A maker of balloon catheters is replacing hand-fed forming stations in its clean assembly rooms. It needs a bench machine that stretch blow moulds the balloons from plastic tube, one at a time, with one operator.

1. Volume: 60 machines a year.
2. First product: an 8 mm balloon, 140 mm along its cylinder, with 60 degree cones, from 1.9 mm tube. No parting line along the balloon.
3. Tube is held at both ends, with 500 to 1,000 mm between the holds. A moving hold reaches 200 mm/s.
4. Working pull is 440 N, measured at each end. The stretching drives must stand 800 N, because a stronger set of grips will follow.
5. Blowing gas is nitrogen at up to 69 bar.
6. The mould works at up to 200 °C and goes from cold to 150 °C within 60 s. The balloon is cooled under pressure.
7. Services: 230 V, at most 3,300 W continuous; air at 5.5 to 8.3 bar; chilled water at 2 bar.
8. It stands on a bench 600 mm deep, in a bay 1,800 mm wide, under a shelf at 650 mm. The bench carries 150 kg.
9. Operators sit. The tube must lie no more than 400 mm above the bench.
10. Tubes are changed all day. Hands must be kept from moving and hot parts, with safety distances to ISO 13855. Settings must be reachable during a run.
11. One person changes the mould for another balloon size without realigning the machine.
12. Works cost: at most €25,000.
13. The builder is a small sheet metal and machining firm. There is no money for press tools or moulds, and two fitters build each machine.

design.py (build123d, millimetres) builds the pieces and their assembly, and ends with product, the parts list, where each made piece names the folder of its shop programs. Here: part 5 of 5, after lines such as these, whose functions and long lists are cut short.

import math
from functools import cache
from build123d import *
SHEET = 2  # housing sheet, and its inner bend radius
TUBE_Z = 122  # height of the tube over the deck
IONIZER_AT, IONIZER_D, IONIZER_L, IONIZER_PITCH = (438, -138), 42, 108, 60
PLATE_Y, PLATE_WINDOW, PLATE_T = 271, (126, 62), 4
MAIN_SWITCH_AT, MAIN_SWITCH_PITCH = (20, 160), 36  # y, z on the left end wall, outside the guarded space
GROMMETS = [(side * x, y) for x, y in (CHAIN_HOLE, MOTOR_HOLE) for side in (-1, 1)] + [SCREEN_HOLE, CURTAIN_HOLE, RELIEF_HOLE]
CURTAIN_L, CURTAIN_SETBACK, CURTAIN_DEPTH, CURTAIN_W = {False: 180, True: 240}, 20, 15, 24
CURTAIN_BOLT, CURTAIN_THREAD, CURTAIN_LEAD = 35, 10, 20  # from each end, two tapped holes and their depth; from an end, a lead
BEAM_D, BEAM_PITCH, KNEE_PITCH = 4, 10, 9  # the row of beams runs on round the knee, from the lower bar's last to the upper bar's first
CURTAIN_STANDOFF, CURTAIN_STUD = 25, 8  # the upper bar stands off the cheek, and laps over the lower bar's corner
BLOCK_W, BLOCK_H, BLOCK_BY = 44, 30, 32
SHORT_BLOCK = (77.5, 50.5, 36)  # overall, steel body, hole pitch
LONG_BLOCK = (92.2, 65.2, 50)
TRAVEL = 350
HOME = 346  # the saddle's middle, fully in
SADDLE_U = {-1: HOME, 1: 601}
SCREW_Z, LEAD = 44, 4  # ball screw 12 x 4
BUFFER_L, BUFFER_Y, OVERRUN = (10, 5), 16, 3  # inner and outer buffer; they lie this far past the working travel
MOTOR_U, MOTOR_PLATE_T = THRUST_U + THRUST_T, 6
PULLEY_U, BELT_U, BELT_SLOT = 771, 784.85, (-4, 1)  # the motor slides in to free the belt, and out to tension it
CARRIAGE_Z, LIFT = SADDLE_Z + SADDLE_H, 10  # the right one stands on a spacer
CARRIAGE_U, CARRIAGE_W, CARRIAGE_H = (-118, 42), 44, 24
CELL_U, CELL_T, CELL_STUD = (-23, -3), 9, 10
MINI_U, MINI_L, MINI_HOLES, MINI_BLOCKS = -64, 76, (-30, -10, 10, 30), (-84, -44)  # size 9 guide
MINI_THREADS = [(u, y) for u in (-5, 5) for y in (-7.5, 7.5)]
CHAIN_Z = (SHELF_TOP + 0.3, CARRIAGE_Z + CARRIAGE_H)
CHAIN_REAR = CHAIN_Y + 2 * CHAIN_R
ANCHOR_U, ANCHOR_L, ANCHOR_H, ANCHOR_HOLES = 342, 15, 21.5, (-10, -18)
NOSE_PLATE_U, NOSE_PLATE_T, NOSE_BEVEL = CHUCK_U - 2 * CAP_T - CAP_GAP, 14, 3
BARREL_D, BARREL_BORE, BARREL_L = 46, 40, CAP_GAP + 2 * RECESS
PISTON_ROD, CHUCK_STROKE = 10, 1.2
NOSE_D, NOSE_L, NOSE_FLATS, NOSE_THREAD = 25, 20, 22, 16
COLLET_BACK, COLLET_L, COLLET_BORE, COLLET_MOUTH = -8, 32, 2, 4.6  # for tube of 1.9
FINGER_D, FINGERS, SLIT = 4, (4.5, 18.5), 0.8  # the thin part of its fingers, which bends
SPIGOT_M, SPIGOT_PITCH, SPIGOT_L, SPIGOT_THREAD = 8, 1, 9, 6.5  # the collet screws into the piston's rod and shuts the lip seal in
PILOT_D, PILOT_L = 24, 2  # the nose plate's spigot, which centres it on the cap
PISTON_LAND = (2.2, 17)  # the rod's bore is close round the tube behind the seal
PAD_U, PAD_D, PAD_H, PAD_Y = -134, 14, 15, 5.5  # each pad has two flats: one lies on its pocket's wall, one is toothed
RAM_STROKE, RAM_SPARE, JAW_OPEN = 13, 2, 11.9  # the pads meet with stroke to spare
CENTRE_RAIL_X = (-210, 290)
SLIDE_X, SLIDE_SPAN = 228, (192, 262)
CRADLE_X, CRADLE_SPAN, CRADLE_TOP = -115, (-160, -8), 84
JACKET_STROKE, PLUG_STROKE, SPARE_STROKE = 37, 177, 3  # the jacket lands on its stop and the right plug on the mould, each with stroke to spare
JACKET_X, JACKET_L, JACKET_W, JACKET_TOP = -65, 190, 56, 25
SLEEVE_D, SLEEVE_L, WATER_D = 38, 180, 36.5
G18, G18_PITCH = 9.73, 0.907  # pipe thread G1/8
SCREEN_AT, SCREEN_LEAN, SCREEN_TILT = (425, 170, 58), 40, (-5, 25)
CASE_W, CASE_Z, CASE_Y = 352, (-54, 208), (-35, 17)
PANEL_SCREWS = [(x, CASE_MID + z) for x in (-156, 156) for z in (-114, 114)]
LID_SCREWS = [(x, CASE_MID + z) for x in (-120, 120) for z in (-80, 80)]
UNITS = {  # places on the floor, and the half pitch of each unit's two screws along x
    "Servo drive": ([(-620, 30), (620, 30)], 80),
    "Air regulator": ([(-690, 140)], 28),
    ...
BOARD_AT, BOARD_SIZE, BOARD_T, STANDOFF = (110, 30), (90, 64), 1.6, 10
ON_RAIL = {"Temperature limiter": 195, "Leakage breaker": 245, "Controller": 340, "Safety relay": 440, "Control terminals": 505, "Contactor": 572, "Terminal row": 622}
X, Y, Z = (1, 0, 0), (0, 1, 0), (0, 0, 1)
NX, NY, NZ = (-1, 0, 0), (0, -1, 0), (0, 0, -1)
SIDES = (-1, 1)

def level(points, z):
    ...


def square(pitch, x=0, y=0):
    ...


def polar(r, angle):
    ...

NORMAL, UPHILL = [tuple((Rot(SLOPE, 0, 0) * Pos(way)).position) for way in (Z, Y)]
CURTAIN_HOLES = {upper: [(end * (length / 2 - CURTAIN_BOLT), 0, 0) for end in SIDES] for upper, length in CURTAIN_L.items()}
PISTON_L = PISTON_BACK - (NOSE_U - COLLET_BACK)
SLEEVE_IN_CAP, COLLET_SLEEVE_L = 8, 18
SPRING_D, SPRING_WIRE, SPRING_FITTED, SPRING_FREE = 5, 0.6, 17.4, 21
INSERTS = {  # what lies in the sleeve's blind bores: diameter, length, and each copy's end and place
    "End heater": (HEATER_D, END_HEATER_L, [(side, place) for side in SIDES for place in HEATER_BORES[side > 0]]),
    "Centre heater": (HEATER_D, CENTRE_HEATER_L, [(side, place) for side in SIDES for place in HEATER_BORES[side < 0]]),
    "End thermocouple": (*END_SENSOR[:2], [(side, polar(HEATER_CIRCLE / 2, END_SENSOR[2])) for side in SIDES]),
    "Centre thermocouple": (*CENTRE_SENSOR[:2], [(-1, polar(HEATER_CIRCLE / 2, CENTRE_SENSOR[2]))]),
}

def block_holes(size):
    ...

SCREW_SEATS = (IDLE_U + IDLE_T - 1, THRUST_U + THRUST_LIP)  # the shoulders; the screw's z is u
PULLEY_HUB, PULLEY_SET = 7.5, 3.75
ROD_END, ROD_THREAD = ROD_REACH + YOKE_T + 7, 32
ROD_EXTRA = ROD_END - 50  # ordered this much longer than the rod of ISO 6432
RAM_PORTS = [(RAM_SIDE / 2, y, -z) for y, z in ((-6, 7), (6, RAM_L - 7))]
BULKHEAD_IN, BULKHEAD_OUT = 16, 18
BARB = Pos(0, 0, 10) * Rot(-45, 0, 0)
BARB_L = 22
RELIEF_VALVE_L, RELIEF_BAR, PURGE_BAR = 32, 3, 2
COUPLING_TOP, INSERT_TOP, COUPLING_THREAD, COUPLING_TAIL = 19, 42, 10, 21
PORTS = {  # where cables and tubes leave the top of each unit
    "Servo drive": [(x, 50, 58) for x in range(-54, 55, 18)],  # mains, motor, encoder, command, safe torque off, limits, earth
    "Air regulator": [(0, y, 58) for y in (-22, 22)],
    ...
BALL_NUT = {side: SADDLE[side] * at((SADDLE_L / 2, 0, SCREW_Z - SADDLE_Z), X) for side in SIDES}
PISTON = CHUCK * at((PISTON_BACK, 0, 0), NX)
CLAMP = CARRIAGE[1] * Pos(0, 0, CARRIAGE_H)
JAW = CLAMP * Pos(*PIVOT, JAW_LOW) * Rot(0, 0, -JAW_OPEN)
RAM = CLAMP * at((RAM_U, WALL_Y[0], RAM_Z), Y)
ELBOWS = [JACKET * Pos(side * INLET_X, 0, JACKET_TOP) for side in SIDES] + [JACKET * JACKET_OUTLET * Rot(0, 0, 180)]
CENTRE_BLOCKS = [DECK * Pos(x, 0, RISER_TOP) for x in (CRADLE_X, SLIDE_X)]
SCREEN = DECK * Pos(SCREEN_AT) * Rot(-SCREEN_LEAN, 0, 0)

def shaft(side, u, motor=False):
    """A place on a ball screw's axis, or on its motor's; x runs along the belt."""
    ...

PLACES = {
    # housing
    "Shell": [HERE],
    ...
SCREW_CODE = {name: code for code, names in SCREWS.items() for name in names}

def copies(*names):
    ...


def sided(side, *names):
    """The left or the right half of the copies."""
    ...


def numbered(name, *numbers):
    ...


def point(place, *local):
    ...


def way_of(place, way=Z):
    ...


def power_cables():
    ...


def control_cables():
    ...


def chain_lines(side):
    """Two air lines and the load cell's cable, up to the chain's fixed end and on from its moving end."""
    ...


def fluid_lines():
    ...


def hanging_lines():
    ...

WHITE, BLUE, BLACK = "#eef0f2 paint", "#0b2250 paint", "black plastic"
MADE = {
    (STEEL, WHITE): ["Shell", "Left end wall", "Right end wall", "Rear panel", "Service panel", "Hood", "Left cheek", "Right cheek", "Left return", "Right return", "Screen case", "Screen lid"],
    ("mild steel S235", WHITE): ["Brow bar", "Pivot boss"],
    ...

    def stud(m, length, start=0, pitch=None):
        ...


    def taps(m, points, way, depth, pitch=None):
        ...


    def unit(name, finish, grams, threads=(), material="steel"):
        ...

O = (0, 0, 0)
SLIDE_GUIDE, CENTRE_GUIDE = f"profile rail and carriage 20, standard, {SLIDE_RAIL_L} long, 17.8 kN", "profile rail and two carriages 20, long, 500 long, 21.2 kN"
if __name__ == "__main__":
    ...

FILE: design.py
    MINI_GUIDE, BALL_SCREW = "profile rail and two carriages miniature 9, 76 long, tapped from below", f"ball screw and nut 12 x 4, thread {SCREW_SEATS[1] - SCREW_SEATS[0]} long, 8.8 kN"
    SERVO, PANEL = "AC servo motor 230 V 200 W, 0.64 Nm, 3000 rpm, 17 bit encoder", "colour touch panel 10.4 inch, 24 V 15 W"
    JACKET_RAM, PLUG_RAM = [
        f"round air cylinder 25 x {stroke + SPARE_STROKE}, rod extended by {extra} with {ROD_THREAD} of thread, with flow controls and two reed switches, 295 N at 6 bar"
        for stroke, extra in ((JACKET_STROKE, ROD_EXTRA - SPARE_STROKE), (PLUG_STROKE, ROD_EXTRA))
    ]
    THRUST_BEARING = "angular contact ball bearing 7000 A, 10 x 26 x 8, one of a matched and preloaded face-to-face pair, 2.8 kN axial"
    CLAMP_RAM = f"compact air cylinder 32 x {RAM_STROKE + RAM_SPARE} with rod button, 483 N at 6 bar"
    COUPLING, NIPPLE_COUPLING = "quick coupling M12 x 1 with shut-off valve and hose insert", "quick coupling nipple M12 x 1 with shut-off valve and hose socket"
    SIGNAL_CONNECTOR = "circular signal connector, 14 ways, 50 V, two keys, flange socket and plug"
    POWER_CONNECTOR = "circular power connector, four ways and leading earth, 250 V 16 A, one key, flange socket and plug"
    CURTAIN = f"slim safety light curtain bar {CURTAIN_DEPTH} x {CURTAIN_W}, type 4, resolution {BEAM_PITCH + BEAM_D}, no dead zones, for cascading, 24 V 3 W"
    CHAIN = "energy chain 12 x 17, R23, 37 links, harnessed with two air lines and a signal cable"
    BOUGHT = {
        **{name: {"bought": code} for name, code in SCREW_CODE.items()},
        **{name: {"bought": code} for code, names in {
            "CLINCH M5": ["Hood nut", "Floor nut"], "CLINCH M4": ["Rear nut", "Service nut", "Shelf nut"], "CLINCH M3": ["Deck nut", "Inlet nut", "Guide nut", "Anchor nut", "Corner nut"], "STUD M4x10": ["Earth stud"],
            "ISO4032 M3": ["Chain nut"], "ISO4032 M4": ["Motor nut", "Fan nut", "Earth nut", "Cell nut", "Stop nut"], "ISO4035 M10x1.25": ["Inner rod nut", "Outer rod nut"], "ISO2338 6x20": ["Cradle dowel"], "ISO2338 4x20": ["Stop pin"],
            "ISO2338 4x12": ["Bed dowel", "Riser dowel"], "BEARING 608": ["Idle bearing inner", "Idle bearing outer"],
            "ORING 43.5x1.5": ["Barrel seal"], "ORING 37.5x1.5": ["Piston seal"], "ORING 7.5x1.5": ["Rod seal"],
        }.items() for name in names},
        "Jacket seal": {"bought": "ORING 35x1.8", "material": "rubber FKM"},  # a peroxide cured compound for steam
        "Mould ring": {"bought": "ORING 11x1.5", "material": "rubber FKM"},
        "Thrust bearing inner": unit(THRUST_BEARING, "steel", 7),
        "Thrust bearing outer": unit(THRUST_BEARING, "steel", 12),
        "Sleeve washer": unit("toothed lock washer DIN 6798 M3", "stainless steel", 0.06, material="stainless steel"),
        "Earth washer": unit("toothed lock washer DIN 6798 M4", "zinc steel", 0.2, material="spring steel"),
        "Foot": unit("rubber foot 38 x 20, stud M6", "black rubber", 35, stud(6, 8), "rubber"),
        "Grommet": unit("rubber grommet 16 x 12", "black rubber", 1.5, material="rubber"),
        "Cover knob": unit("knurled knob 17, stud M5 x 10", BLACK, 5, stud(5, 10), "PA6"),
        "Cover switch": unit("coded non-contact guard switch, two channels, 24 V 1 W, on within 4 mm, off beyond 12", "#f2d21b plastic", 25, material="PBT-GF30"),
        "Cover actuator": unit("coded target for a guard, 30 x 18 x 4, passive", "#f2d21b plastic", 4, material="PBT-GF30"),
        "Lower curtain bar": unit(f"{CURTAIN}, {CURTAIN_L[False]} long", BLACK, 80, taps(4, CURTAIN_HOLES[False], Z, CURTAIN_THREAD), "aluminium"),
        "Upper curtain bar": unit(f"{CURTAIN}, {CURTAIN_L[True]} long", BLACK, 105, taps(4, CURTAIN_HOLES[True], Z, CURTAIN_THREAD), "aluminium"),
        "Curtain standoff": unit(f"hexagon standoff M4 x {CURTAIN_STANDOFF}, male and female", "brass", 9, stud(4, CURTAIN_STUD) + taps(4, [(0, 0, CURTAIN_STANDOFF)], NZ, CURTAIN_THREAD), "brass"),
        "Cable duct": unit("self-adhesive cable duct 30 x 12", "#a9adc0 plastic", 32, material="PVC"),
        "Cable tag": unit("cable flag", "white plastic", 0.5, material="PP"),
        "Slide rail": unit(SLIDE_GUIDE, "steel", 960),
        "Slide block": unit(SLIDE_GUIDE, "steel", 300, taps(5, level(block_holes(SHORT_BLOCK), BLOCK_H), NZ, 6)),
        "Centre rail": unit(CENTRE_GUIDE, "steel", 1100),
        "Centre block": unit(CENTRE_GUIDE, "steel", 360, taps(5, level(block_holes(LONG_BLOCK), BLOCK_H), NZ, 6)),
        "Block seal": unit(CENTRE_GUIDE, BLACK, 12, material="acetal (POM)"),
        "Mini rail": unit(MINI_GUIDE, "steel", 29, taps(3, [(u, 0, 0) for u in MINI_HOLES], Z, 4.5)),
        "Mini block": unit(MINI_GUIDE, "steel", 16, taps(3, level(MINI_THREADS, 10), NZ, 3)),
        "Limit switch": unit("inductive limit switch 28 x 10 x 16, range 2 mm, 24 V PNP", "#d9a520 plastic", 12, material="PBT-GF30"),
        "Ball screw": unit(BALL_SCREW, "steel", 400, stud(10, PULLEY_U - MOTOR_U + 0.5, PULLEY_U, 1)),
        "Ball nut": unit(BALL_SCREW, "steel", 130),
        "Bearing shim": unit("shim ring DIN 988 19 x 26, chosen to take up the end play", "steel", 0.4),
        "Lock nut": unit("precision lock nut M10 x 1", "blackened steel", 5, taps(10, [O], Z, 7, 1)),
        "Circlip": unit("external circlip DIN 471 8 x 0.8", "blackened steel", 0.2, material="spring steel"),
        **{name: unit(f"rubber buffer 8 x {length}, stud M3", "black rubber", 1, stud(3, 6), "rubber") for name, length in zip(("Inner buffer", "Outer buffer"), BUFFER_L)},
        "Servo motor": unit(SERVO, "#26282b paint", 750, material="aluminium"),
        "Motor rotor": unit(SERVO, "steel", 250),
        "Screw pulley": unit("timing pulley HTD 3M, 30 teeth, 9 mm belt, bore 8", "aluminium", 24, taps(4, [(0, 10, PULLEY_SET)], NY, 6), "aluminium"),
        "Motor pulley": unit("timing pulley HTD 3M, 30 teeth, 9 mm belt, bore 11", "aluminium", 22, taps(4, [(0, 10, PULLEY_SET)], NY, 4.5), "aluminium"),
        "Belt": unit("timing belt HTD 240-3M-9", "black rubber", 6, material="rubber"),
        "Load cell": unit("S-beam load cell 1 kN, 2 mV/V, M4", "#8fa3c0 paint", 20, stud(4, CELL_STUD) + taps(4, [(0, 0, CELL_U[1] - CELL_U[0])], NZ, 7), "stainless steel"),
        "Chain spacer": unit("spacer sleeve 6 x 3.2 x 10", "aluminium", 0.6, material="aluminium"),
        **{name: unit(CHAIN, BLACK, 90, taps(3, [(side * ANCHOR_U, CHAIN_REAR, CHAIN_Z[1] - CHAIN_Z[0])], NZ, 12), "PA6")
           for side, name in zip(SIDES, ("Left cable chain", "Right cable chain"))},
        "Tube seal": unit("lip seal 1.9 x 5 x 3, 90 Shore A, 100 bar", "black rubber", 0.1, material="rubber NBR"),
        "Gas fitting": unit("compression fitting M5 with sealing ring, for 1/8 inch tube, 200 bar", "stainless steel", 4, stud(5, 4), "stainless steel"),
        "Air elbow": unit("push-in elbow M5 for 1/8 inch tube", "white plastic", 3, stud(5, 4), "PBT-GF30"),
        "Jaw pivot": unit("hardened dowel pin 6 m6 x 28, steel, ISO 8734", "steel", 6),
        "Jaw anvil": unit("hardened rest button 8 x 2, press-in shank 5 n6 x 6", "blackened steel", 2),
        "Clamp cylinder": unit(CLAMP_RAM, "aluminium", 120, taps(5, RAM_PORTS, NX, 5), "aluminium"),
        "Clamp piston": unit(CLAMP_RAM, "steel", 45),
        "Jacket cylinder": unit(JACKET_RAM, "stainless steel", 190, stud(22, 22, 22), "aluminium"),
        "Jacket rod": unit(JACKET_RAM, "chrome", 95, stud(10, ROD_THREAD, ROD_END)),
        "Plug cylinder": unit(PLUG_RAM, "stainless steel", 260, stud(22, 22, 22), "aluminium"),
        "Plug rod": unit(PLUG_RAM, "chrome", 180, stud(10, ROD_THREAD, ROD_END)),
        "Cylinder nut": unit("cylinder nose nut M22 x 1.5", "zinc steel", 16, taps(22, [O], Z, 8)),
        "Thumb screw": unit("knurled thumb screw DIN 653 M5 x 16", "stainless steel", 12, stud(5, 16), "stainless steel"),
        "End heater": unit("cartridge heater 6.5 x 35, 30 heated from the tip, 230 V 150 W, sealed lead end, leads in glass sleeving", "stainless steel", 6, material="stainless steel"),
        "Centre heater": unit("cartridge heater 6.5 x 80, 40 heated from the tip, 230 V 200 W, sealed lead end, leads in glass sleeving", "stainless steel", 13, material="stainless steel"),
        **{name: unit(f"duplex thermocouple type J, sheath {INSERTS[name][0]} x {INSERTS[name][1]}, insulated junctions in the tip", "stainless steel", grams, material="stainless steel")
           for name, grams in (("End thermocouple", 4), ("Centre thermocouple", 16))},
        "Cable tie": unit("cable tie 2.5, heat stabilised", "white plastic", 0.2, material="PA66"),
        "Footed tie": unit("cable tie 2.5 with a screw foot, heat stabilised", "white plastic", 0.8, material="PA66"),
        "Loom clip": unit("rubber lined P-clip 13, for M4", "black rubber", 5, material="stainless steel"),
        "Sleeve lug": unit("cranked ring terminal M3, 1.5 mm2, nickel, 340 C", "nickel", 1, material="nickel"),
        "Earth lug": unit("ring terminal M4, 1.5 mm2", "tin", 1, material="copper"),
        "Hose elbow": unit("45 degree hose elbow G1/8, with thread seal", "brass", 18, stud(G18, 5), "brass"),
        "Relief valve": unit(f"relief valve G1/8 for water and steam to 200 C, opens at {RELIEF_BAR} bar, bore 3, with thread seal and outlet for 6 mm tube", "brass", 22, stud(G18, 5), "brass"),
        "Hose clip": unit("worm drive hose clip 8-12", "stainless steel", 5, material="stainless steel"),
        "Touch panel": unit(PANEL, "#101218 plastic", 2100, taps(3, [(x, CASE_Y[0], z) for x, z in PANEL_SCREWS], NY, 6) + taps(4, [(x, CASE_Y[1] - SHEET, z) for x, z in LID_SCREWS], NY, 8), "PC-ABS"),
        "Display tape": unit(PANEL, "black rubber", 1, material="foam"),
        "Display": unit(PANEL, "#4a7cc4 plastic", 100, material="glass"),
        "Friction washer": unit("nylon friction washer 16 x 32 x 1", "white plastic", 1, material="PA6"),
        "Screen knob": unit("smooth disc knob 50, stud M8 x 16", BLACK, 40, stud(8, 16), "PA6"),
        "Stop disc": unit("emergency stop backing disc 60", "#f2d21b plastic", 3, material="PVC"),
        "Stop button": unit("emergency stop button 22, mushroom 40", BLACK, 22, stud(22, 20), "PA6"),
        "Stop mushroom": unit("emergency stop button 22, mushroom 40", "#a3121c plastic", 13, material="PA6"),
        "Stop contacts": unit("emergency stop contact block, 2 NC, 24 V 3 A, with ring nut", BLACK, 35, taps(22, [O], Z, 19), "PA6"),
        "Push button": unit("push button 19, 24 V 2 A", "#3a3d40 paint", 18, stud(19, 18), "stainless steel"),
        "Button nut": unit("panel nut M19 x 1", "nickel", 3, taps(19, [O], Z, 3), "brass"),
        "Setting knob": unit("panel encoder 22 with a knob to turn and press, 24 V 1 W", BLACK, 30, stud(22, 18), "PA6"),
        "Setting nut": unit("panel nut M22 x 1.5", "nickel", 9, taps(22, [O], Z, 5), "brass"),
        "Deionizer": unit("ring deionizer for tubing, 24 V 5 W", BLACK, 190, taps(4, [(side * IONIZER_PITCH / 2, 0, 0) for side in SIDES], Z, 10), "ABS"),
        "Gun holder": unit("clip holder for a pencil air gun, stud M12 x 1", "brass", 100, stud(12, BULKHEAD_IN), "brass"),
        "Air gun": unit("pencil air gun", BLACK, 8, material="acetal (POM)"),
        "Gun outlet": unit("panel quick coupling M12 x 1 with insert for 1/8 inch tube", "chrome", 22, stud(12, BULKHEAD_IN), "brass"),
        "Gun plug": unit("panel quick coupling M12 x 1 with insert for 1/8 inch tube", "white plastic", 2, material="acetal (POM)"),
        "Bulkhead": unit("bulkhead union M12 x 1, 200 bar", "stainless steel", 24, stud(12, BULKHEAD_IN), "stainless steel"),
        "Return valve": unit("bulkhead non-return valve M12 x 1 for water, opens at 0.1 bar", "stainless steel", 26, stud(12, BULKHEAD_IN), "stainless steel"),
        "Port elbow": unit("plug-in elbow for water, 6 mm stem, for 6 mm tube", "nickel", 17, material="brass"),
        "Check valve": unit("non-return valve G1/8 with thread seal, opens at 0.1 bar", "nickel", 24, stud(G18, 6), "brass"),
        "Bulkhead nut": unit("panel nut M12 x 1", "stainless steel", 4, taps(12, [O], Z, 4), "stainless steel"),
        "Coupling nipple": unit(NIPPLE_COUPLING, "chrome", 24, stud(12, COUPLING_THREAD), "brass"),
        "Hose coupling": unit(NIPPLE_COUPLING, "chrome", 26, material="brass"),
        "Coupling cap": unit("blanking cap M12 x 1 with sealing washer", "brass", 18, taps(12, [O], Z, COUPLING_THREAD - PLATE_T + 2), "brass"),
        "Coupling": unit(COUPLING, "chrome", 28, stud(12, COUPLING_THREAD), "brass"),
        "Coupling insert": unit(COUPLING, "white plastic", 4, material="acetal (POM)"),
        "Socket": unit(SIGNAL_CONNECTOR, BLACK, 14, material="PA6"),
        "Loom plug": unit(SIGNAL_CONNECTOR, BLACK, 22, material="PA6"),
        "Heater socket": unit(POWER_CONNECTOR, BLACK, 16, material="PA6"),
        "Heater plug": unit(POWER_CONNECTOR, BLACK, 24, material="PA6"),
        "Main switch": unit("front plate 48 x 48 and lockable knob for a rotary cam switch", "#a3121c plastic", 25, material="PA6"),
        "Main contacts": unit("rotary cam switch 16 A, 2 positions 0-1, 2-pole, 250 V, with terminal covers", BLACK, 70, taps(4, level(square(MAIN_SWITCH_PITCH), -SHEET), NZ, 12), "PA6"),
        "Breaker": unit("circuit breaker, two poles, 250 V 15 A, rocker", BLACK, 110, material="PA6"),
        "Fan": unit("fan 120 x 25, 24 V 2 W, 68 m3/h", BLACK, 140, material="PBT-GF30"),
        "Mains inlet": unit("mains inlet IEC 60320 C20, 250 V 16 A", BLACK, 25, material="PA6"),
        "Servo drive": unit("servo drive 230 V 200 W, 1.6 A, 4.8 A peak, with safe torque off, dynamic brake and limit inputs", "#3a3d40 paint", 900, material="aluminium"),
        "Air regulator": unit("air filter regulator 0.5-8.5 bar", "#55585c plastic", 260, material="aluminium"),
        "Purge regulator": unit(f"miniature air regulator, relieving, 10 bar in, preset to {PURGE_BAR} bar, 100 l/min, with foot bracket and push fittings", "#55585c plastic", 70, material="aluminium"),
        "Pressure controller": unit("electronic pressure controller for nitrogen, 0-70 bar, 24 V 8 W, with relief valve and normally open vent", "stainless steel", 2600, material="stainless steel"),
        "Valve manifold": unit("valve manifold, three 5/2 and two open centre 5/3 solenoid valves with twin outlets, 24 V 1 W each", "#b9bcc0 plastic", 850, material="aluminium"),
        "Pilot check valve": unit("double pilot operated check valve for air, 10 bar, with twin outlets and manual release", "aluminium", 130, material="aluminium"),
        "Water valve": unit("solenoid valve 2/2, 24 V 6 W", "brass", 280, material="brass"),
        "Water manifold": unit("distributor block, four ports G1/8", "aluminium", 170, taps(G18, PORTS["Water manifold"][:2], NZ, 8), "aluminium"),
        "DIN rail": unit("DIN rail 35 x 7.5, 530 long", "zinc steel", 180),
        "Controller": unit("PLC 24 V 12 W with thermocouple, analogue and pulse modules, Ethernet and USB", "#55585c plastic", 620, material="PC-ABS"),
        "Safety relay": unit("safety relay 24 V 3 W, two channels, with inputs for stop button, light curtain and guard switch, and a separate output for the stop button", "#f2d21b plastic", 260, material="PC-ABS"),
        "Temperature limiter": unit("safety temperature limiter 24 V 3 W, three thermocouple inputs, thermal cut-out with manual reset", "#55585c plastic", 240, material="PC-ABS"),
        "Leakage breaker": unit("residual current breaker, two poles, 230 V 25 A, 30 mA", "#b9bcc0 plastic", 200, material="PA6"),
        "Contactor": unit("contactor 230 V 20 A, coil 24 V", "#b9bcc0 plastic", 340, material="PA6"),
        "Terminal row": unit("mains terminal block, three bridged ways on two levels, L and N, 250 V 24 A, finger safe", "#8a8d90 plastic", 70, material="PA6"),
        "Control terminals": unit("terminal block for 24 V, six bridged ways on two levels, plus and 0 V, 10 A", "#2f6fc0 plastic", 120, material="PA6"),
        "Heater relay": unit("solid state relay 230 V 25 A, input 24 V, with touch cover", BLACK, 100, material="PBT-GF30"),
        "Earth bar": unit("earth terminal bar, seven ways", "brass", 60, material="brass"),
        "Power supply": unit("enclosed power supply 230 V to 24 V 150 W, fused, on its mounting plate", "zinc steel", 520, material="aluminium"),
        "Standoff": unit("hexagon standoff M3 x 10, male and female", "brass", 2, stud(3, 5) + taps(3, [(0, 0, STANDOFF)], NZ, 6), "brass"),
    }
    pieces = {name: {"folder": name.lower().replace(" ", "_"), "material": material, "finish": finish} for (material, finish), names in MADE.items() for name in names} | BOUGHT
    for name, threads in {
        "Collet sleeve": stud(NOSE_THREAD, COLLET_SLEEVE_L, COLLET_SLEEVE_L),
        "Nose plate": taps(NOSE_THREAD, [O], X, NOSE_PLATE_T + PILOT_L - 0.2),
        "Nose cap": taps(NOSE_THREAD, [O], Z, SLEEVE_IN_CAP + 1),
        "Collet": stud(SPIGOT_M, 4.7, -1.5, SPIGOT_PITCH),
        "Chuck piston": taps(SPIGOT_M, [(0, 0, PISTON_L)], NZ, SPIGOT_THREAD, SPIGOT_PITCH),
    }.items():
        pieces[name]["threads"] = threads

    # ------------------------------------------------------------ order of assembly
    UP, DOWN = NORMAL, tuple(-v for v in NORMAL)

    def put(what, way, travel, *further):
        """One step; further moves lead on outward from the end of the first."""
        step = {"put": copies(what) if isinstance(what, str) else what}
        if further:
            return [step | {"path": [[round(v, 4) for v in move] for move in (Vector(way) * travel, *further)]}]
        return [step | {"from": [round(v, 6) for v in way], "travel": travel}]

    def drive_in(*whats, travel=None, back=False):
        """Each copy comes along its own z; a screw needs a little more than its length."""
        steps = []
        for what in whats:
            ways = {}
            for copy in copies(what) if isinstance(what, str) else what:
                name, k = copy.rsplit("-", 1)
                ways.setdefault(tuple(way_of(PLACES[name][int(k) - 1], NZ if back else Z)), []).append(copy)
            steps += [step for way, alike in ways.items() for step in put(alike, way, travel or int(SCREW_CODE[name].split("x")[1]) + 8)]
        return steps

    def group(name, first, steps, *way_in):
        return [{"group": name, "steps": [{"put": first}] + steps}] + put([f"@{name}"], *way_in)

    def slide_drive(side):
        out, inward, mine = (side, 0, 0), (-side, 0, 0), lambda *names: sided(side, *names)
        bearings = zip(mine("Thrust bearing inner"), mine("Thrust bearing outer"))
        steps = (
            put(mine("Nut saddle"), inward, 380) + drive_in(mine("Nut screw")) + put(mine("Idle bearing inner", "Idle bearing outer"), inward, 15) + [{"put": mine("Circlip"), "in_place": "opened"}]
            + group(f"idle block {side:+}", mine("Idle block"), drive_in(mine("Inner buffer"), travel=10), inward, 20) + put(mine("Thrust block"), out, 60) + put(mine("Bearing shim"), out, 50) + [step for pair in bearings for step in put(list(pair), out, 50)] + put(mine("Lock nut"), out, 35)
            + drive_in(mine("Outer buffer"), travel=10) + put(mine("Motor plate"), out, 35) + drive_in(mine("Motor plate screw")) + put(mine("Servo motor", "Motor rotor"), inward, 35)
            + drive_in(mine("Motor screw")) + drive_in(mine("Motor nut"), travel=10) + put(mine("Screw pulley", "Motor pulley"), out, 25) + drive_in(mine("Pulley screw"))
            + [{"put": mine("Belt"), "in_place": "wound"}]  # an endless belt, laid on with the motor slid in, and then tensioned
        )
        return group(f"slide drive {side:+}", mine("Ball screw", "Ball nut"), steps, UP, 120)

    def carriage(side, gripper):
        mine = lambda *names: sided(side, *names)
        cell = group(f"load cell {side:+}", mine("Load cell"), drive_in(mine("Cell nut"), travel=12, back=True), (side, 0, 0), 12)
        steps = (
            put(mine("Floating plate"), UP, 30) + drive_in(mine("Float screw")) + cell + gripper + drive_in(mine("Gripper screw"))
            + put(mine("Carriage"), DOWN, 40) + drive_in(mine("Mini rail screw")) + drive_in(mine("Cell screw"), travel=55) + drive_in(mine("Overload screw", "Crash screw"))
        )
        return group(f"carriage {side:+}", mine("Mini rail", "Mini block"), steps, UP, 120)

    def plug(side, holder):
        mine = lambda *names: sided(side, *names)
        stem = group(f"plug {side:+}", copies("Plug stem" if side > 0 else "Long plug stem"), drive_in(mine("Plug head"), mine("Head pin"), travel=16), (-side, 0, 0), 35)
        return put([holder], UP, 40) + drive_in(mine("Holder screw")) + stem + drive_in(mine("Plug screw"))

    def table(k, top, more):
        mine = lambda *names: sided(2 * k - 3, *names)
        seals = put(mine("Block seal")[:1], X, 10) + put(mine("Block seal")[1:], NX, 10)
        steps = seals + put([top], UP, 30) + drive_in(mine("Table screw"), travel=35) + put(mine("Rod yoke"), X, 20) + drive_in(mine("Yoke screw")) + more
        return group(f"table {k}", [f"Centre block-{k}"], steps, X, CENTRE_RAIL_X[1] - (CRADLE_SPAN, SLIDE_SPAN)[k - 1][0] + 20)

    def cylinders(name, first):
        nuts = put(numbered("Cylinder nut", first + 1, first + 2), way_of(PLACES[f"{name} rod"][0]), 2, Vector(UP) * 200)
        return nuts + [step for k in (1, 2) for step in group(f"{name} cylinder {k}", [f"{name} cylinder-{k}", f"{name} rod-{k}"], drive_in([f"Inner rod nut-{first + k}"], travel=35), way_of(PLACES[f"{name} rod"][0], NZ), ROD_END + 2)]

    chuck = group("chuck", ["Chuck cap-1"], (
        group("barrel", ["Chuck barrel-1"], drive_in(["Barrel seal-1"], travel=6, back=True) + drive_in(["Barrel seal-2"], travel=6), X, 12)
        + group("piston", ["Chuck piston-1"], drive_in("Piston seal", ["Rod seal-2"], travel=36) + drive_in(["Rod seal-1"], travel=12, back=True), X, 40)
        + put(["Chuck cap-2"], X, 35) + drive_in("Rear tie screw") + put("Tube seal", X, 40) + put("Collet", X, 25)
        + group("nose", ["Nose plate-1"], put("Collet sleeve", X, 20), X, 45) + drive_in("Front tie screw") + put("Nose cap", X, 30) + drive_in("Gas fitting", sided(-1, "Air elbow"), travel=8)
    ), UP, 30)
    clamp = group("clamp", ["Clamp body-1"], (
        put(["Jaw spring-1"], UPHILL, 12) + group("jaw", ["Clamp jaw-1"], drive_in("Jaw anvil", travel=10), UPHILL, 40) + drive_in("Jaw pivot", travel=40)
        + put(["Jaw pad-1"], UP, 20) + put(["Jaw pad-2"], UP, 20) + drive_in("Pad screw")
        + put(copies("Clamp cylinder", "Clamp piston"), way_of(RAM, NZ), 20) + drive_in("Clamp screw")
    ), UP, 30)
    jacket = group("jacket", ["Jacket body-1"], (
        group("sleeve", ["Heater sleeve-1"], put(["Jacket seal-1"], NX, 15) + put(["Jacket seal-2"], X, 15) + drive_in(*INSERTS, travel=SLEEVE_L / 2), X, JACKET_L)
        + group("mould", ["Mould centre-1"], put("Mould ring", NX, 15), NX, SLEEVE_L) + drive_in("Sleeve washer", "Sleeve lug", travel=12) + drive_in("Sleeve screw") + drive_in("Left end ring", "Right end ring", travel=12) + drive_in("Ring screw")
        + drive_in("Loom clip", "Footed tie", travel=10) + drive_in("Clip screw", "Tie screw") + drive_in("Hose elbow", "Relief valve", travel=10) + drive_in(copies("Hose clip")[:3], travel=12)
        + drive_in(["Earth lug-1"], ["Earth washer-1"], travel=8) + drive_in("Earth screw")
    ), UP, 30)
    screen = group("screen", ["Screen case-1"], (
        drive_in("Pivot boss", travel=20, back=True) + put(copies("Touch panel", "Display tape", "Display"), way_of(SCREEN, NY), 60) + drive_in("Panel screw") + put("Screen lid", way_of(SCREEN, Y), 10)
        + drive_in("Lid screw") + drive_in(copies("Grommet")[-1:], travel=8) + drive_in("Friction washer", travel=20) + put(["Screen lug-1"], NX, 20) + put(["Screen lug-2"], X, 20)
        + drive_in("Stop pin", "Screen knob", travel=25)
    ), UP, 150)
    hood = group("hood", ["Hood-1"], (
        put("Brow bar", NZ, 20) + put("Left cheek", NX, 30) + put("Right cheek", X, 30) + put(copies("Left return", "Right return"), NY, 20) + put("Cable duct", NX, 30)
    ), UPHILL, 620)

    def curtain(side):
        """It goes in once the hood stands, as the lower bar reaches down in front of the bed cover."""
        inward, screws = (-side, 0, 0), sided(side, "Curtain screw")
        upper = group(f"upper curtain {side:+}", sided(side, "Upper curtain bar"), drive_in(sided(side, "Curtain standoff"), travel=12), inward, 70, FORWARD)
        return put(sided(side, "Lower curtain bar"), inward, 70, FORWARD) + drive_in(screws[:2]) + upper + drive_in(screws[2:])

    tray = group("tray", ["Wet tray-1"], drive_in(["Bulkhead-4"], "Return valve", travel=30) + drive_in(copies("Bulkhead nut")[5:], travel=20) + drive_in("Port elbow", travel=25), Z, 40)
    floor = group("floor", ["Floor plate-1"], (
        drive_in("Foot", travel=12) + tray + put(copies(*UNITS), Z, 140) + drive_in(copies("Earth washer")[3:], travel=8) + drive_in("Unit screw", "Long unit screw") + put(copies(*ON_RAIL), Z, 20)
        + drive_in("Check valve", "Standoff", travel=10) + put("Amplifier board", Z, 10) + drive_in("Board screw")
    ), NZ, 170)

    def earth_point(k):
        return drive_in([f"Earth lug-{k + 1}"], [f"Earth washer-{k + 1}"], [f"Earth nut-{k}"], travel=12)

    rear = group("rear", ["Rear panel-1"], (
        drive_in("Service nut", travel=8) + drive_in(["Earth stud-2"], travel=12, back=True) + earth_point(2) + put("Fan", NY, 10) + put("Service panel", Y, 10)
        + drive_in("Fan screw", "Service screw") + drive_in("Fan nut", travel=8)
    ), Y, 40)
    FORWARD = (0, -400, 0)
    walls = [step for side, wall in zip(SIDES, copies("Left end wall", "Right end wall")) for step in group(f"wall {side:+}", [wall], drive_in(numbered("Floor nut", 6 + side, 7 + side), numbered("Rear nut", 7 + side, 8 + side), copies("Inlet nut") * (side > 0), travel=8), (side, 0, 0), 30)]
    shelves = [
        step for side, shelf in zip(SIDES, copies("Left shelf", "Right shelf"))
        for step in group(f"shelf {side:+}", [shelf], drive_in(sided(side, "Anchor nut"), copies("Guide nut") * (side < 0), travel=8), UP, 100)
    ]
    cover_ends = [step for side, end in zip(SIDES, copies("Left cover end", "Right cover end")) for step in group(f"cover end {side:+}", [end], drive_in(sided(side, "Corner nut"), travel=8), UP, 100)]
    chains = [
        step for side, chain in zip(SIDES, copies("Left cable chain", "Right cable chain"))
        for step in group(f"chain {side:+}", [chain], put(sided(side, "Chain nut"), UPHILL, 12), UP, 100, (-side * 30, 0, 0), FORWARD)
    ]
    order = (
        [{"put": ["Shell-1"]}] + put(copies("Floor nut")[:4], Z, 8, (0, 600, 0)) + put(copies("Rear nut")[:5], NY, 4, (0, 0, -400)) + drive_in("Hood nut", "Shelf nut", "Deck nut", travel=8)
        + drive_in(["Earth stud-1"], travel=12, back=True) + walls + drive_in(copies("Grommet")[:len(GROMMETS)], travel=8) + earth_point(1)
        + put("Connector plate", DOWN, 20) + drive_in("Plate screw") + put("Bed plate", DOWN, 260) + drive_in("Bed screw") + put("Bed leg", NZ, 200) + drive_in("Leg screw") + drive_in(copies("Floor nut")[8:], travel=8)
        + drive_in("Bed dowel", travel=15) + group("riser", ["Rail riser-1"], drive_in("Riser dowel", travel=15), UP, 40) + put("Centre rail", UP, 20) + drive_in("Centre rail screw") + put("Holder post", NX, 60) + drive_in("Holder post screw") + plug(-1, "Left plug holder-1")
        + group("jacket stop", ["Jacket stop-1"], drive_in("Stop nut", travel=20, back=True), X, 20)
        + table(1, "Jacket cradle-1", drive_in("Cradle dowel", travel=25) + jacket + drive_in("Thumb screw", travel=20)) + table(2, "Plug slide-1", plug(1, "Right plug holder-1"))
        + put(copies("Cylinder bracket")[::2], UP, 80) + put(copies("Cylinder bracket")[1::2], UP, 10, Vector(UPHILL) * 40, Vector(UP) * 200) + drive_in("Bracket screw") + cylinders("Jacket", 0) + cylinders("Plug", 2)
        + put(sided(-1, "Outer rod nut"), X, 10, Vector(UP) * 200) + put(sided(1, "Outer rod nut"), NX, 10, Vector(UP) * 200)
        + put("Slide rail", UP, 25) + drive_in("Slide rail screw") + put(["Slide block-1"], NX, 450) + put(["Slide block-2"], X, 200) + put("Limit switch", UP, 20) + drive_in("Switch screw")
        + slide_drive(-1) + slide_drive(1) + drive_in("Pedestal screw") + put("Screw cover", UP, 20) + drive_in("Cover screw")
        + put(copies("Cover post", "Cover switch"), UP, 20) + drive_in("Post screw", "Cover switch screw") + cover_ends + drive_in("Cover end screw") + shelves + put(copies("Bay wall", "Belt guard"), UP, 100) + drive_in("Shelf screw")
        + put("Chain guide", UPHILL, 10) + drive_in("Guide screw") + drive_in(copies("Grommet")[len(GROMMETS):-1], travel=8)
        + carriage(-1, chuck) + put("Carriage spacer", UP, 20) + carriage(1, clamp) + drive_in("Short carriage screw", "Carriage screw", "Long carriage screw", travel=85) + drive_in(sided(1, "Air elbow"), travel=8)
        + put(copies("Stop disc", "Deionizer"), UP, 20) + drive_in("Deionizer screw") + put(copies("Stop button", "Stop mushroom"), UP, 30) + put(copies("Gun outlet", "Gun plug"), UP, 30)
        + drive_in("Push button", "Setting knob", "Mains inlet", "Gun holder", copies("Bulkhead")[:3], "Breaker", "Air gun", travel=55) + drive_in("Stop contacts", "Button nut", "Setting nut", copies("Bulkhead nut")[:5], travel=35)
        + put(copies("Coupling nipple", "Hose coupling"), UP, 30) + put(copies("Coupling", "Coupling insert"), UP, 30) + drive_in("Coupling cap", copies("Hose clip")[3:], travel=20)
        + put(copies("Socket", "Loom plug"), UP, 25) + put(copies("Heater socket", "Heater plug"), UP, 25) + drive_in("Socket screw", "Breaker screw", "Inlet screw")
        + put("Main contacts", X, 60, (0, 0, -300)) + put("Main switch", NX, 10) + drive_in("Main switch screw") + screen + put("Lug backing", DOWN, 20) + drive_in("Lug screw")
        + hood + drive_in("Hood screw", "Corner screw") + curtain(-1) + curtain(1) + [{"put": copies("Cable tag", "Cable tie"), "in_place": "tied"}]
        + chains + put("Chain spacer", UP, 15) + put(copies("Chain anchor", "Chain arm"), UP, 30) + drive_in("Anchor screw", "Arm screw", "Chain screw", "Left chain bolt", "Right chain bolt")
        + floor + drive_in("Floor screw") + rear + drive_in("Rear screw")
        + group("bed cover", ["Bed cover-1"], put("Cover actuator", UPHILL, 10), UP, 3, Vector(UPHILL) * -25, Vector(UP) * 60, Vector(UPHILL) * -200) + drive_in("Cover knob", travel=15)
    )

    # ------------------------------------------------------------ bodies and joints
    SIDE_NAMES = {-1: "left", 1: "right"}
    CARRIED = ["Slide block", "Ball nut", "Nut saddle", "Nut screw", "Carriage", "Carriage screw", "Mini rail", "Mini block", "Mini rail screw", "Floating plate", "Float screw", "Gripper screw", "Load cell", "Cell nut", "Cell screw", "Overload screw", "Crash screw", "Chain arm", "Arm screw", "Chain nut", "Air elbow"]

    bodies = {
        "frame": ["Shell-1"],
        "left carriage": sided(-1, *CARRIED) + copies("Left chain bolt", "Short carriage screw", "Chuck cap", "Chuck barrel", "Barrel seal", "Nose plate", "Rear tie screw", "Front tie screw", "Collet sleeve", "Nose cap"),
        "right carriage": sided(1, *CARRIED) + ["Jaw pad-1", "Pad screw-1"] + copies("Carriage spacer", "Long carriage screw", "Chain spacer", "Right chain bolt", "Clamp body", "Jaw pivot", "Clamp cylinder", "Clamp screw"),
        **{f"{word} screw": sided(side, "Ball screw", "Idle bearing inner", "Thrust bearing inner", "Circlip", "Lock nut", "Screw pulley") + sided(side, "Pulley screw")[:1] for side, word in SIDE_NAMES.items()},
        **{f"{word} rotor": sided(side, "Motor rotor", "Motor pulley") + sided(side, "Pulley screw")[1:] for side, word in SIDE_NAMES.items()},
        "chuck piston": copies("Chuck piston", "Piston seal", "Rod seal", "Gas fitting", "Tube seal", "Collet"),
        "clamp piston": copies("Clamp piston"),
        "clamp jaw": ["Clamp jaw-1", "Jaw anvil-1", "Jaw pad-2", "Pad screw-2"],
        "jacket": ["Earth lug-1", "Earth washer-1"] + copies("Hose clip")[:3] + sided(-1, "Centre block", "Block seal", "Table screw", "Rod yoke", "Yoke screw", "Inner rod nut", "Outer rod nut") + copies(
            "Jacket rod", "Jacket cradle", "Cradle dowel", "Thumb screw", "Jacket body", "Heater sleeve", "Jacket seal", *INSERTS, "Mould centre", "Mould ring", "Left end ring", "Right end ring",
            "Ring screw", "Hose elbow", "Relief valve", "Earth screw", "Sleeve washer", "Sleeve lug", "Sleeve screw", "Cable tie", "Footed tie", "Tie screw", "Loom clip", "Clip screw"),
        "right plug": sided(1, "Centre block", "Block seal", "Table screw", "Rod yoke", "Yoke screw", "Inner rod nut", "Outer rod nut", "Holder screw", "Plug head", "Head pin", "Plug screw") + copies("Plug stem", "Plug rod", "Plug slide", "Right plug holder"),
        "screen": copies("Screen case", "Touch panel", "Display tape", "Display", "Panel screw", "Screen lid", "Lid screw", "Pivot boss", "Screen knob") + copies("Grommet")[-1:],
    }

    def joint(name, kind, on, moves, place, axis, **more):
        return {"name": name, "type": kind, "on": on, "moves": moves, "at": point(place, 0, 0, 0), "axis": [round(v, 6) for v in axis], **more}

    joints = [
        joint("left stretch", "slide", "frame", "left carriage", BALL_NUT[-1], X, range=[-TRAVEL - OVERRUN, OVERRUN]),
        joint("right stretch", "slide", "frame", "right carriage", BALL_NUT[1], X, range=[HOME - OVERRUN - SADDLE_U[1], HOME + TRAVEL + OVERRUN - SADDLE_U[1]], after={"mould close": -PLUG_STROKE}),
        *[joint(f"{word} screw", "hinge", "frame", f"{word} screw", shaft(side, MOTOR_U), X) for side, word in SIDE_NAMES.items()],
        *[joint(f"{word} rotor", "hinge", "frame", f"{word} rotor", shaft(side, MOTOR_U, True), X) for side, word in SIDE_NAMES.items()],
        joint("jacket slide", "slide", "frame", "jacket", CENTRE_BLOCKS[0], X, range=[0, JACKET_STROKE]),
        joint("mould close", "slide", "frame", "right plug", CENTRE_BLOCKS[1], X, range=[-PLUG_STROKE, 0]),
        joint("chuck", "slide", "left carriage", "chuck piston", PISTON, X, range=[0, CHUCK_STROKE]),
        joint("clamp", "slide", "right carriage", "clamp piston", RAM, UPHILL, range=[0, RAM_STROKE]),
        joint("jaw", "hinge", "right carriage", "clamp jaw", JAW, NORMAL, range=[0, JAW_OPEN]),
        joint("screen tilt", "hinge", "frame", "screen", SCREEN, X, range=list(SCREEN_TILT), holds_by=["Friction washer-1", "Screen case-1"]),
    ]
    CLINCHED = {
        "Shell-1": copies("Hood nut", "Shelf nut", "Deck nut") + copies("Floor nut")[:4] + copies("Rear nut")[:5] + ["Earth stud-1"],
        "Left end wall-1": numbered("Floor nut", 5, 6) + numbered("Rear nut", 6, 7),
        "Right end wall-1": numbered("Floor nut", 7, 8) + numbered("Rear nut", 8, 9) + copies("Inlet nut"),
        **{leg: numbered("Floor nut", 9 + 2 * k, 10 + 2 * k) for k, leg in enumerate(copies("Bed leg"))},
        "Rear panel-1": copies("Service nut") + ["Earth stud-2"],
        "Left shelf-1": copies("Guide nut") + sided(-1, "Anchor nut"),
        "Right shelf-1": sided(1, "Anchor nut"),
        "Left cover end-1": ["Corner nut-1"],
        "Right cover end-1": ["Corner nut-2"],
    }
    joins = (
        [["Shell-1", wall, "weld"] for wall in copies("Left end wall", "Right end wall")]
        + [[f"{word} cheek-1", other, "weld"] for word in ("Left", "Right") for other in ("Hood-1", f"{word} return-1")] + [["Brow bar-1", "Hood-1", "weld"]]
        + [[nut, host, "press"] for host, nuts in CLINCHED.items() for nut in nuts]
        + [[grommet, host, "snap"] for grommet, host in zip(copies("Grommet"), ["Shell-1"] * len(GROMMETS) + copies("Left shelf", "Right shelf", "Screen lid"))]
        + [[case, "DIN rail-1", "snap"] for case in copies(*ON_RAIL)]
        + [[elbow, water_port, "snap"] for elbow, water_port in zip(copies("Port elbow"), ["Bulkhead-4", "Return valve-1"])]
        + [[a, b, "press"] for a, b in zip(copies("Stop pin", "Cradle dowel", "Mould ring", "Jaw pivot", "Jaw anvil"), copies("Screen lug", "Jacket cradle", "Heater sleeve", "Clamp body", "Clamp jaw"))]
        + [[dowel, host, "press"] for name, host in (("Bed dowel", "Bed plate-1"), ("Riser dowel", "Rail riser-1")) for dowel in copies(name)]
        + [[a, b, "clamp"] for a, b in zip(copies("Hose clip"), copies("Hose elbow", "Hose coupling", "Coupling insert"))]
        + [["Cable duct-1", "Right cheek-1", "glue"], ["Cover actuator-1", "Bed cover-1", "glue"], ["Display tape-1", "Touch panel-1", "glue"], ["Display-1", "Display tape-1", "glue"], ["Air gun-1", "Gun holder-1", "clamp"]]
        + [[f"Block seal-{k + 1}", f"Centre block-{k // 2 + 1}", "press"] for k in range(4)]
        + [[boss, "Screen case-1", "weld"] for boss in copies("Pivot boss")]
    )
    SERVO_NM, EFFICIENCY, AIR_BAR = 0.64, 0.86, 6
    PULL = round(2 * math.pi * SERVO_NM * EFFICIENCY / LEAD * 1000, -1)

    def thrust(bore, rod=0, count=1):
        return round(count * AIR_BAR / 10 * math.pi / 4 * (bore**2 - rod**2))

    def finger(k):
        """One of the collet's four fingers, which bends inward at its root."""
        collet, root, angle = PLACES["Collet"][0], FINGERS[0] + 0.5, 45 + 90 * k
        corners = [polar(r, angle) for r in (SLIT / 2, NOSE_THREAD / 2)]
        box = [[*map(min, *corners), root], [*map(max, *corners), COLLET_L + 1]]
        hinge = {"at": point(collet, *polar((FINGER_D + PISTON_LAND[0]) / 4, angle), root), "axis": way_of(collet, (*polar(1, angle - 90), 0))}
        return {"name": f"finger {k + 1}", "of": "Collet-1", "box": box, **hinge, "range": [0, 1.2]}

    def air_drive(name, by, force, speed):
        return {"joint": name, "by": by, "rated": force, "peak": force, "speed": speed, "brake": False}

    product = {
        "name": "Balloon forming machine",
        "yearly": 60,
        "pieces": pieces,
        "bodies": bodies,
        "joins": joins,
        "joints": joints,
        "stops": [{"joint": "screen tilt", "at": angle, "between": ["Screen case-1", "Stop pin-1"]} for angle in SCREEN_TILT] + [
            {"joint": "jacket slide", "at": 0, "between": ["Left end ring-1", "Jacket stop-1"]},
            {"joint": "mould close", "at": -PLUG_STROKE, "between": ["Plug head-2", "Mould centre-1"]},
        ],
        "couples": [couple for k, word in enumerate(SIDE_NAMES.values(), 1) for couple in (
            {"follows": f"{word} screw", "drive": f"{word} stretch", "ratio": -360 / LEAD, "between": [f"Ball screw-{k}", f"Ball nut-{k}"], "unit": True},
            {"follows": f"{word} rotor", "drive": f"{word} screw", "between": [f"Motor pulley-{k}", f"Screw pulley-{k}"], "belt": f"Belt-{k}"},
        )],
        "limbs": [finger(k) for k in range(4)],
        "followers": [{"joint": "jaw", "between": ["Jaw anvil-1", "Clamp piston-1"], "toward": -1}] + [{"joint": f"finger {k + 1}", "between": [f"finger {k + 1}", "Nose cap-1"], "toward": -1} for k in range(4)],
        "springs": [{"copy": "Jaw spring-1", "from": ["right carriage", point(PLACES["Jaw spring"][0], 0, 0, 0)], "to": ["clamp jaw", point(PLACES["Jaw spring"][0], 0, 0, SPRING_FITTED)]}],
        "slings": [["Left cable chain-1", "frame", "left carriage"], ["Right cable chain-1", "frame", "right carriage"]],  # each is 37 hinged links
        "drives": [
            *[{"joint": f"{word} stretch", "by": [f"Servo motor-{k}", f"Motor rotor-{k}"], "rated": PULL, "peak": 3 * PULL, "speed": 3000 / 60 * LEAD, "brake": False} for k, word in enumerate(SIDE_NAMES.values(), 1)],
            air_drive("jacket slide", ["Jacket cylinder-1", "Jacket rod-1"], thrust(25, 10, 2), 75),
            air_drive("mould close", ["Plug cylinder-1", "Plug rod-1"], thrust(25, 0, 2), 100),
            air_drive("chuck", ["Chuck barrel-1", "Chuck piston-1"], thrust(BARREL_BORE, PISTON_ROD), 10),
            air_drive("clamp", ["Clamp cylinder-1", "Clamp piston-1"], thrust(32), 25),
        ],
        "tools": [  # the payload is one length of tube
            {"on": "Collet-1", "at": point(PLACES["Collet"][0], 0, 0, COLLET_L), "payload_kg": 0.05},
            {"on": "Clamp body-1", "at": point(CLAMP, PAD_U, 0, TUBE_Z - CARRIAGE_Z - LIFT - CARRIAGE_H), "payload_kg": 0.05},
        ],
        # Rails. 230 V 15 A: inlet, main switch, main breaker, terminal row; from there the 24 V supply and both servo drives (1.6 A, 4.8 A peak each),
        # and through the second breaker, the 30 mA leakage breaker and the contactor three solid state relays (zones of 450, 1200 and 450 W, 9.1 A).
        # The earth bar bonds inlet, floor and bed, deck, rear panel, 24 V supply, both drives, jacket and heater sleeve; the motors are earthed through their cables.
        # 24 V 6.5 A: supply, control terminals, a block of their own; from there controller, touch panel, safety relay, temperature limiter, fan and amplifier board.
        # Each motor has a power and an encoder cable from its drive; each drive has a command cable from the controller, and reads its own two limit switches.
        # No axis has a holding brake. The drives stay powered, so the encoders keep their count.
        # The controller reads reed switches, start and interlock buttons, the setting knob, one junction of each thermocouple, and the load cells through the amplifier board.
        # It feeds and switches touch panel, deionizer, heater relays, air and water valves and the nitrogen pressure controller.
        # Stop button, reset button, light curtain and the bed cover's switch go to the safety relay. Button, curtain or cover opens both drives' safe torque off,
        # whose dynamic brakes then short the windings, and cuts the coils of the two mould valves and of the nitrogen vent. The mould valves fall to their
        # open centre, so the pilot check valves shut both chambers of each pair of cylinders, and jacket and plug stand. The grippers stay shut.
        # The contactor's coil runs through the stop button's output and the limiter, which reads the second junctions and trips just over the highest setting.
        "cables": power_cables() + control_cables() + chain_lines(-1) + chain_lines(1) + fluid_lines() + hanging_lines(),
        "order": order,
        "show": [
            {"move": {"screen tilt": 15, "jacket slide": JACKET_STROKE}, "seconds": 0.5},
            {"move": {"jacket slide": 0, "mould close": -PLUG_STROKE}, "seconds": 1},
            {"move": {"right stretch": -240}, "seconds": 1},
            {"move": {"chuck": CHUCK_STROKE, "clamp": RAM_STROKE}, "seconds": 0.4},
            {"move": {"left stretch": -200, "right stretch": -40}, "seconds": 1.6},
            {"move": {"chuck": 0, "clamp": 0}, "seconds": 0.3},
            {"move": {"mould close": 0, "jacket slide": JACKET_STROKE, "right stretch": 0}, "seconds": 0.9},
            {"move": {"left stretch": 0, "jacket slide": 0, "screen tilt": 0}, "seconds": 1},
        ],
        "spec": {
            "size": [1630, 580, 585],
            "grams": 135000,
            "volts": 230,
            "watts": 3300,
            "hot": {heater: 200 for heater in copies("End heater", "Centre heater")},
            "flows": [{"of": "water", "bar": 2, "in": point(ELBOWS[0] * BARB, 0, 0, BARB_L - 2), "out": point(ELBOWS[2] * BARB, 0, 0, BARB_L - 2), "bore": 1}],
            # the slides bear the heavy build's pull; the grippers drawn are the standard ones, for 440 N: the clamp's pads squeeze with 1200 N, the collet with 2500 N
            "loads": [{"joint": f"{word} stretch", "newtons": 800} for word in SIDE_NAMES.values()] + [{"in": "Chuck piston-1", "bar": 69}]
            + [{"in": cylinder, "bar": 8.3} for cylinder in copies("Chuck barrel", "Clamp cylinder", "Jacket cylinder", "Plug cylinder")],
            "work": [{"drive": "clamp", "by": "fluid", "out": "jaw", "travel": JAW_OPEN, "newtons": 27000, "rated": thrust(32)}],  # N mm about the jaw's pivot, to hold 440 N at a friction of 0.2
        },
    }
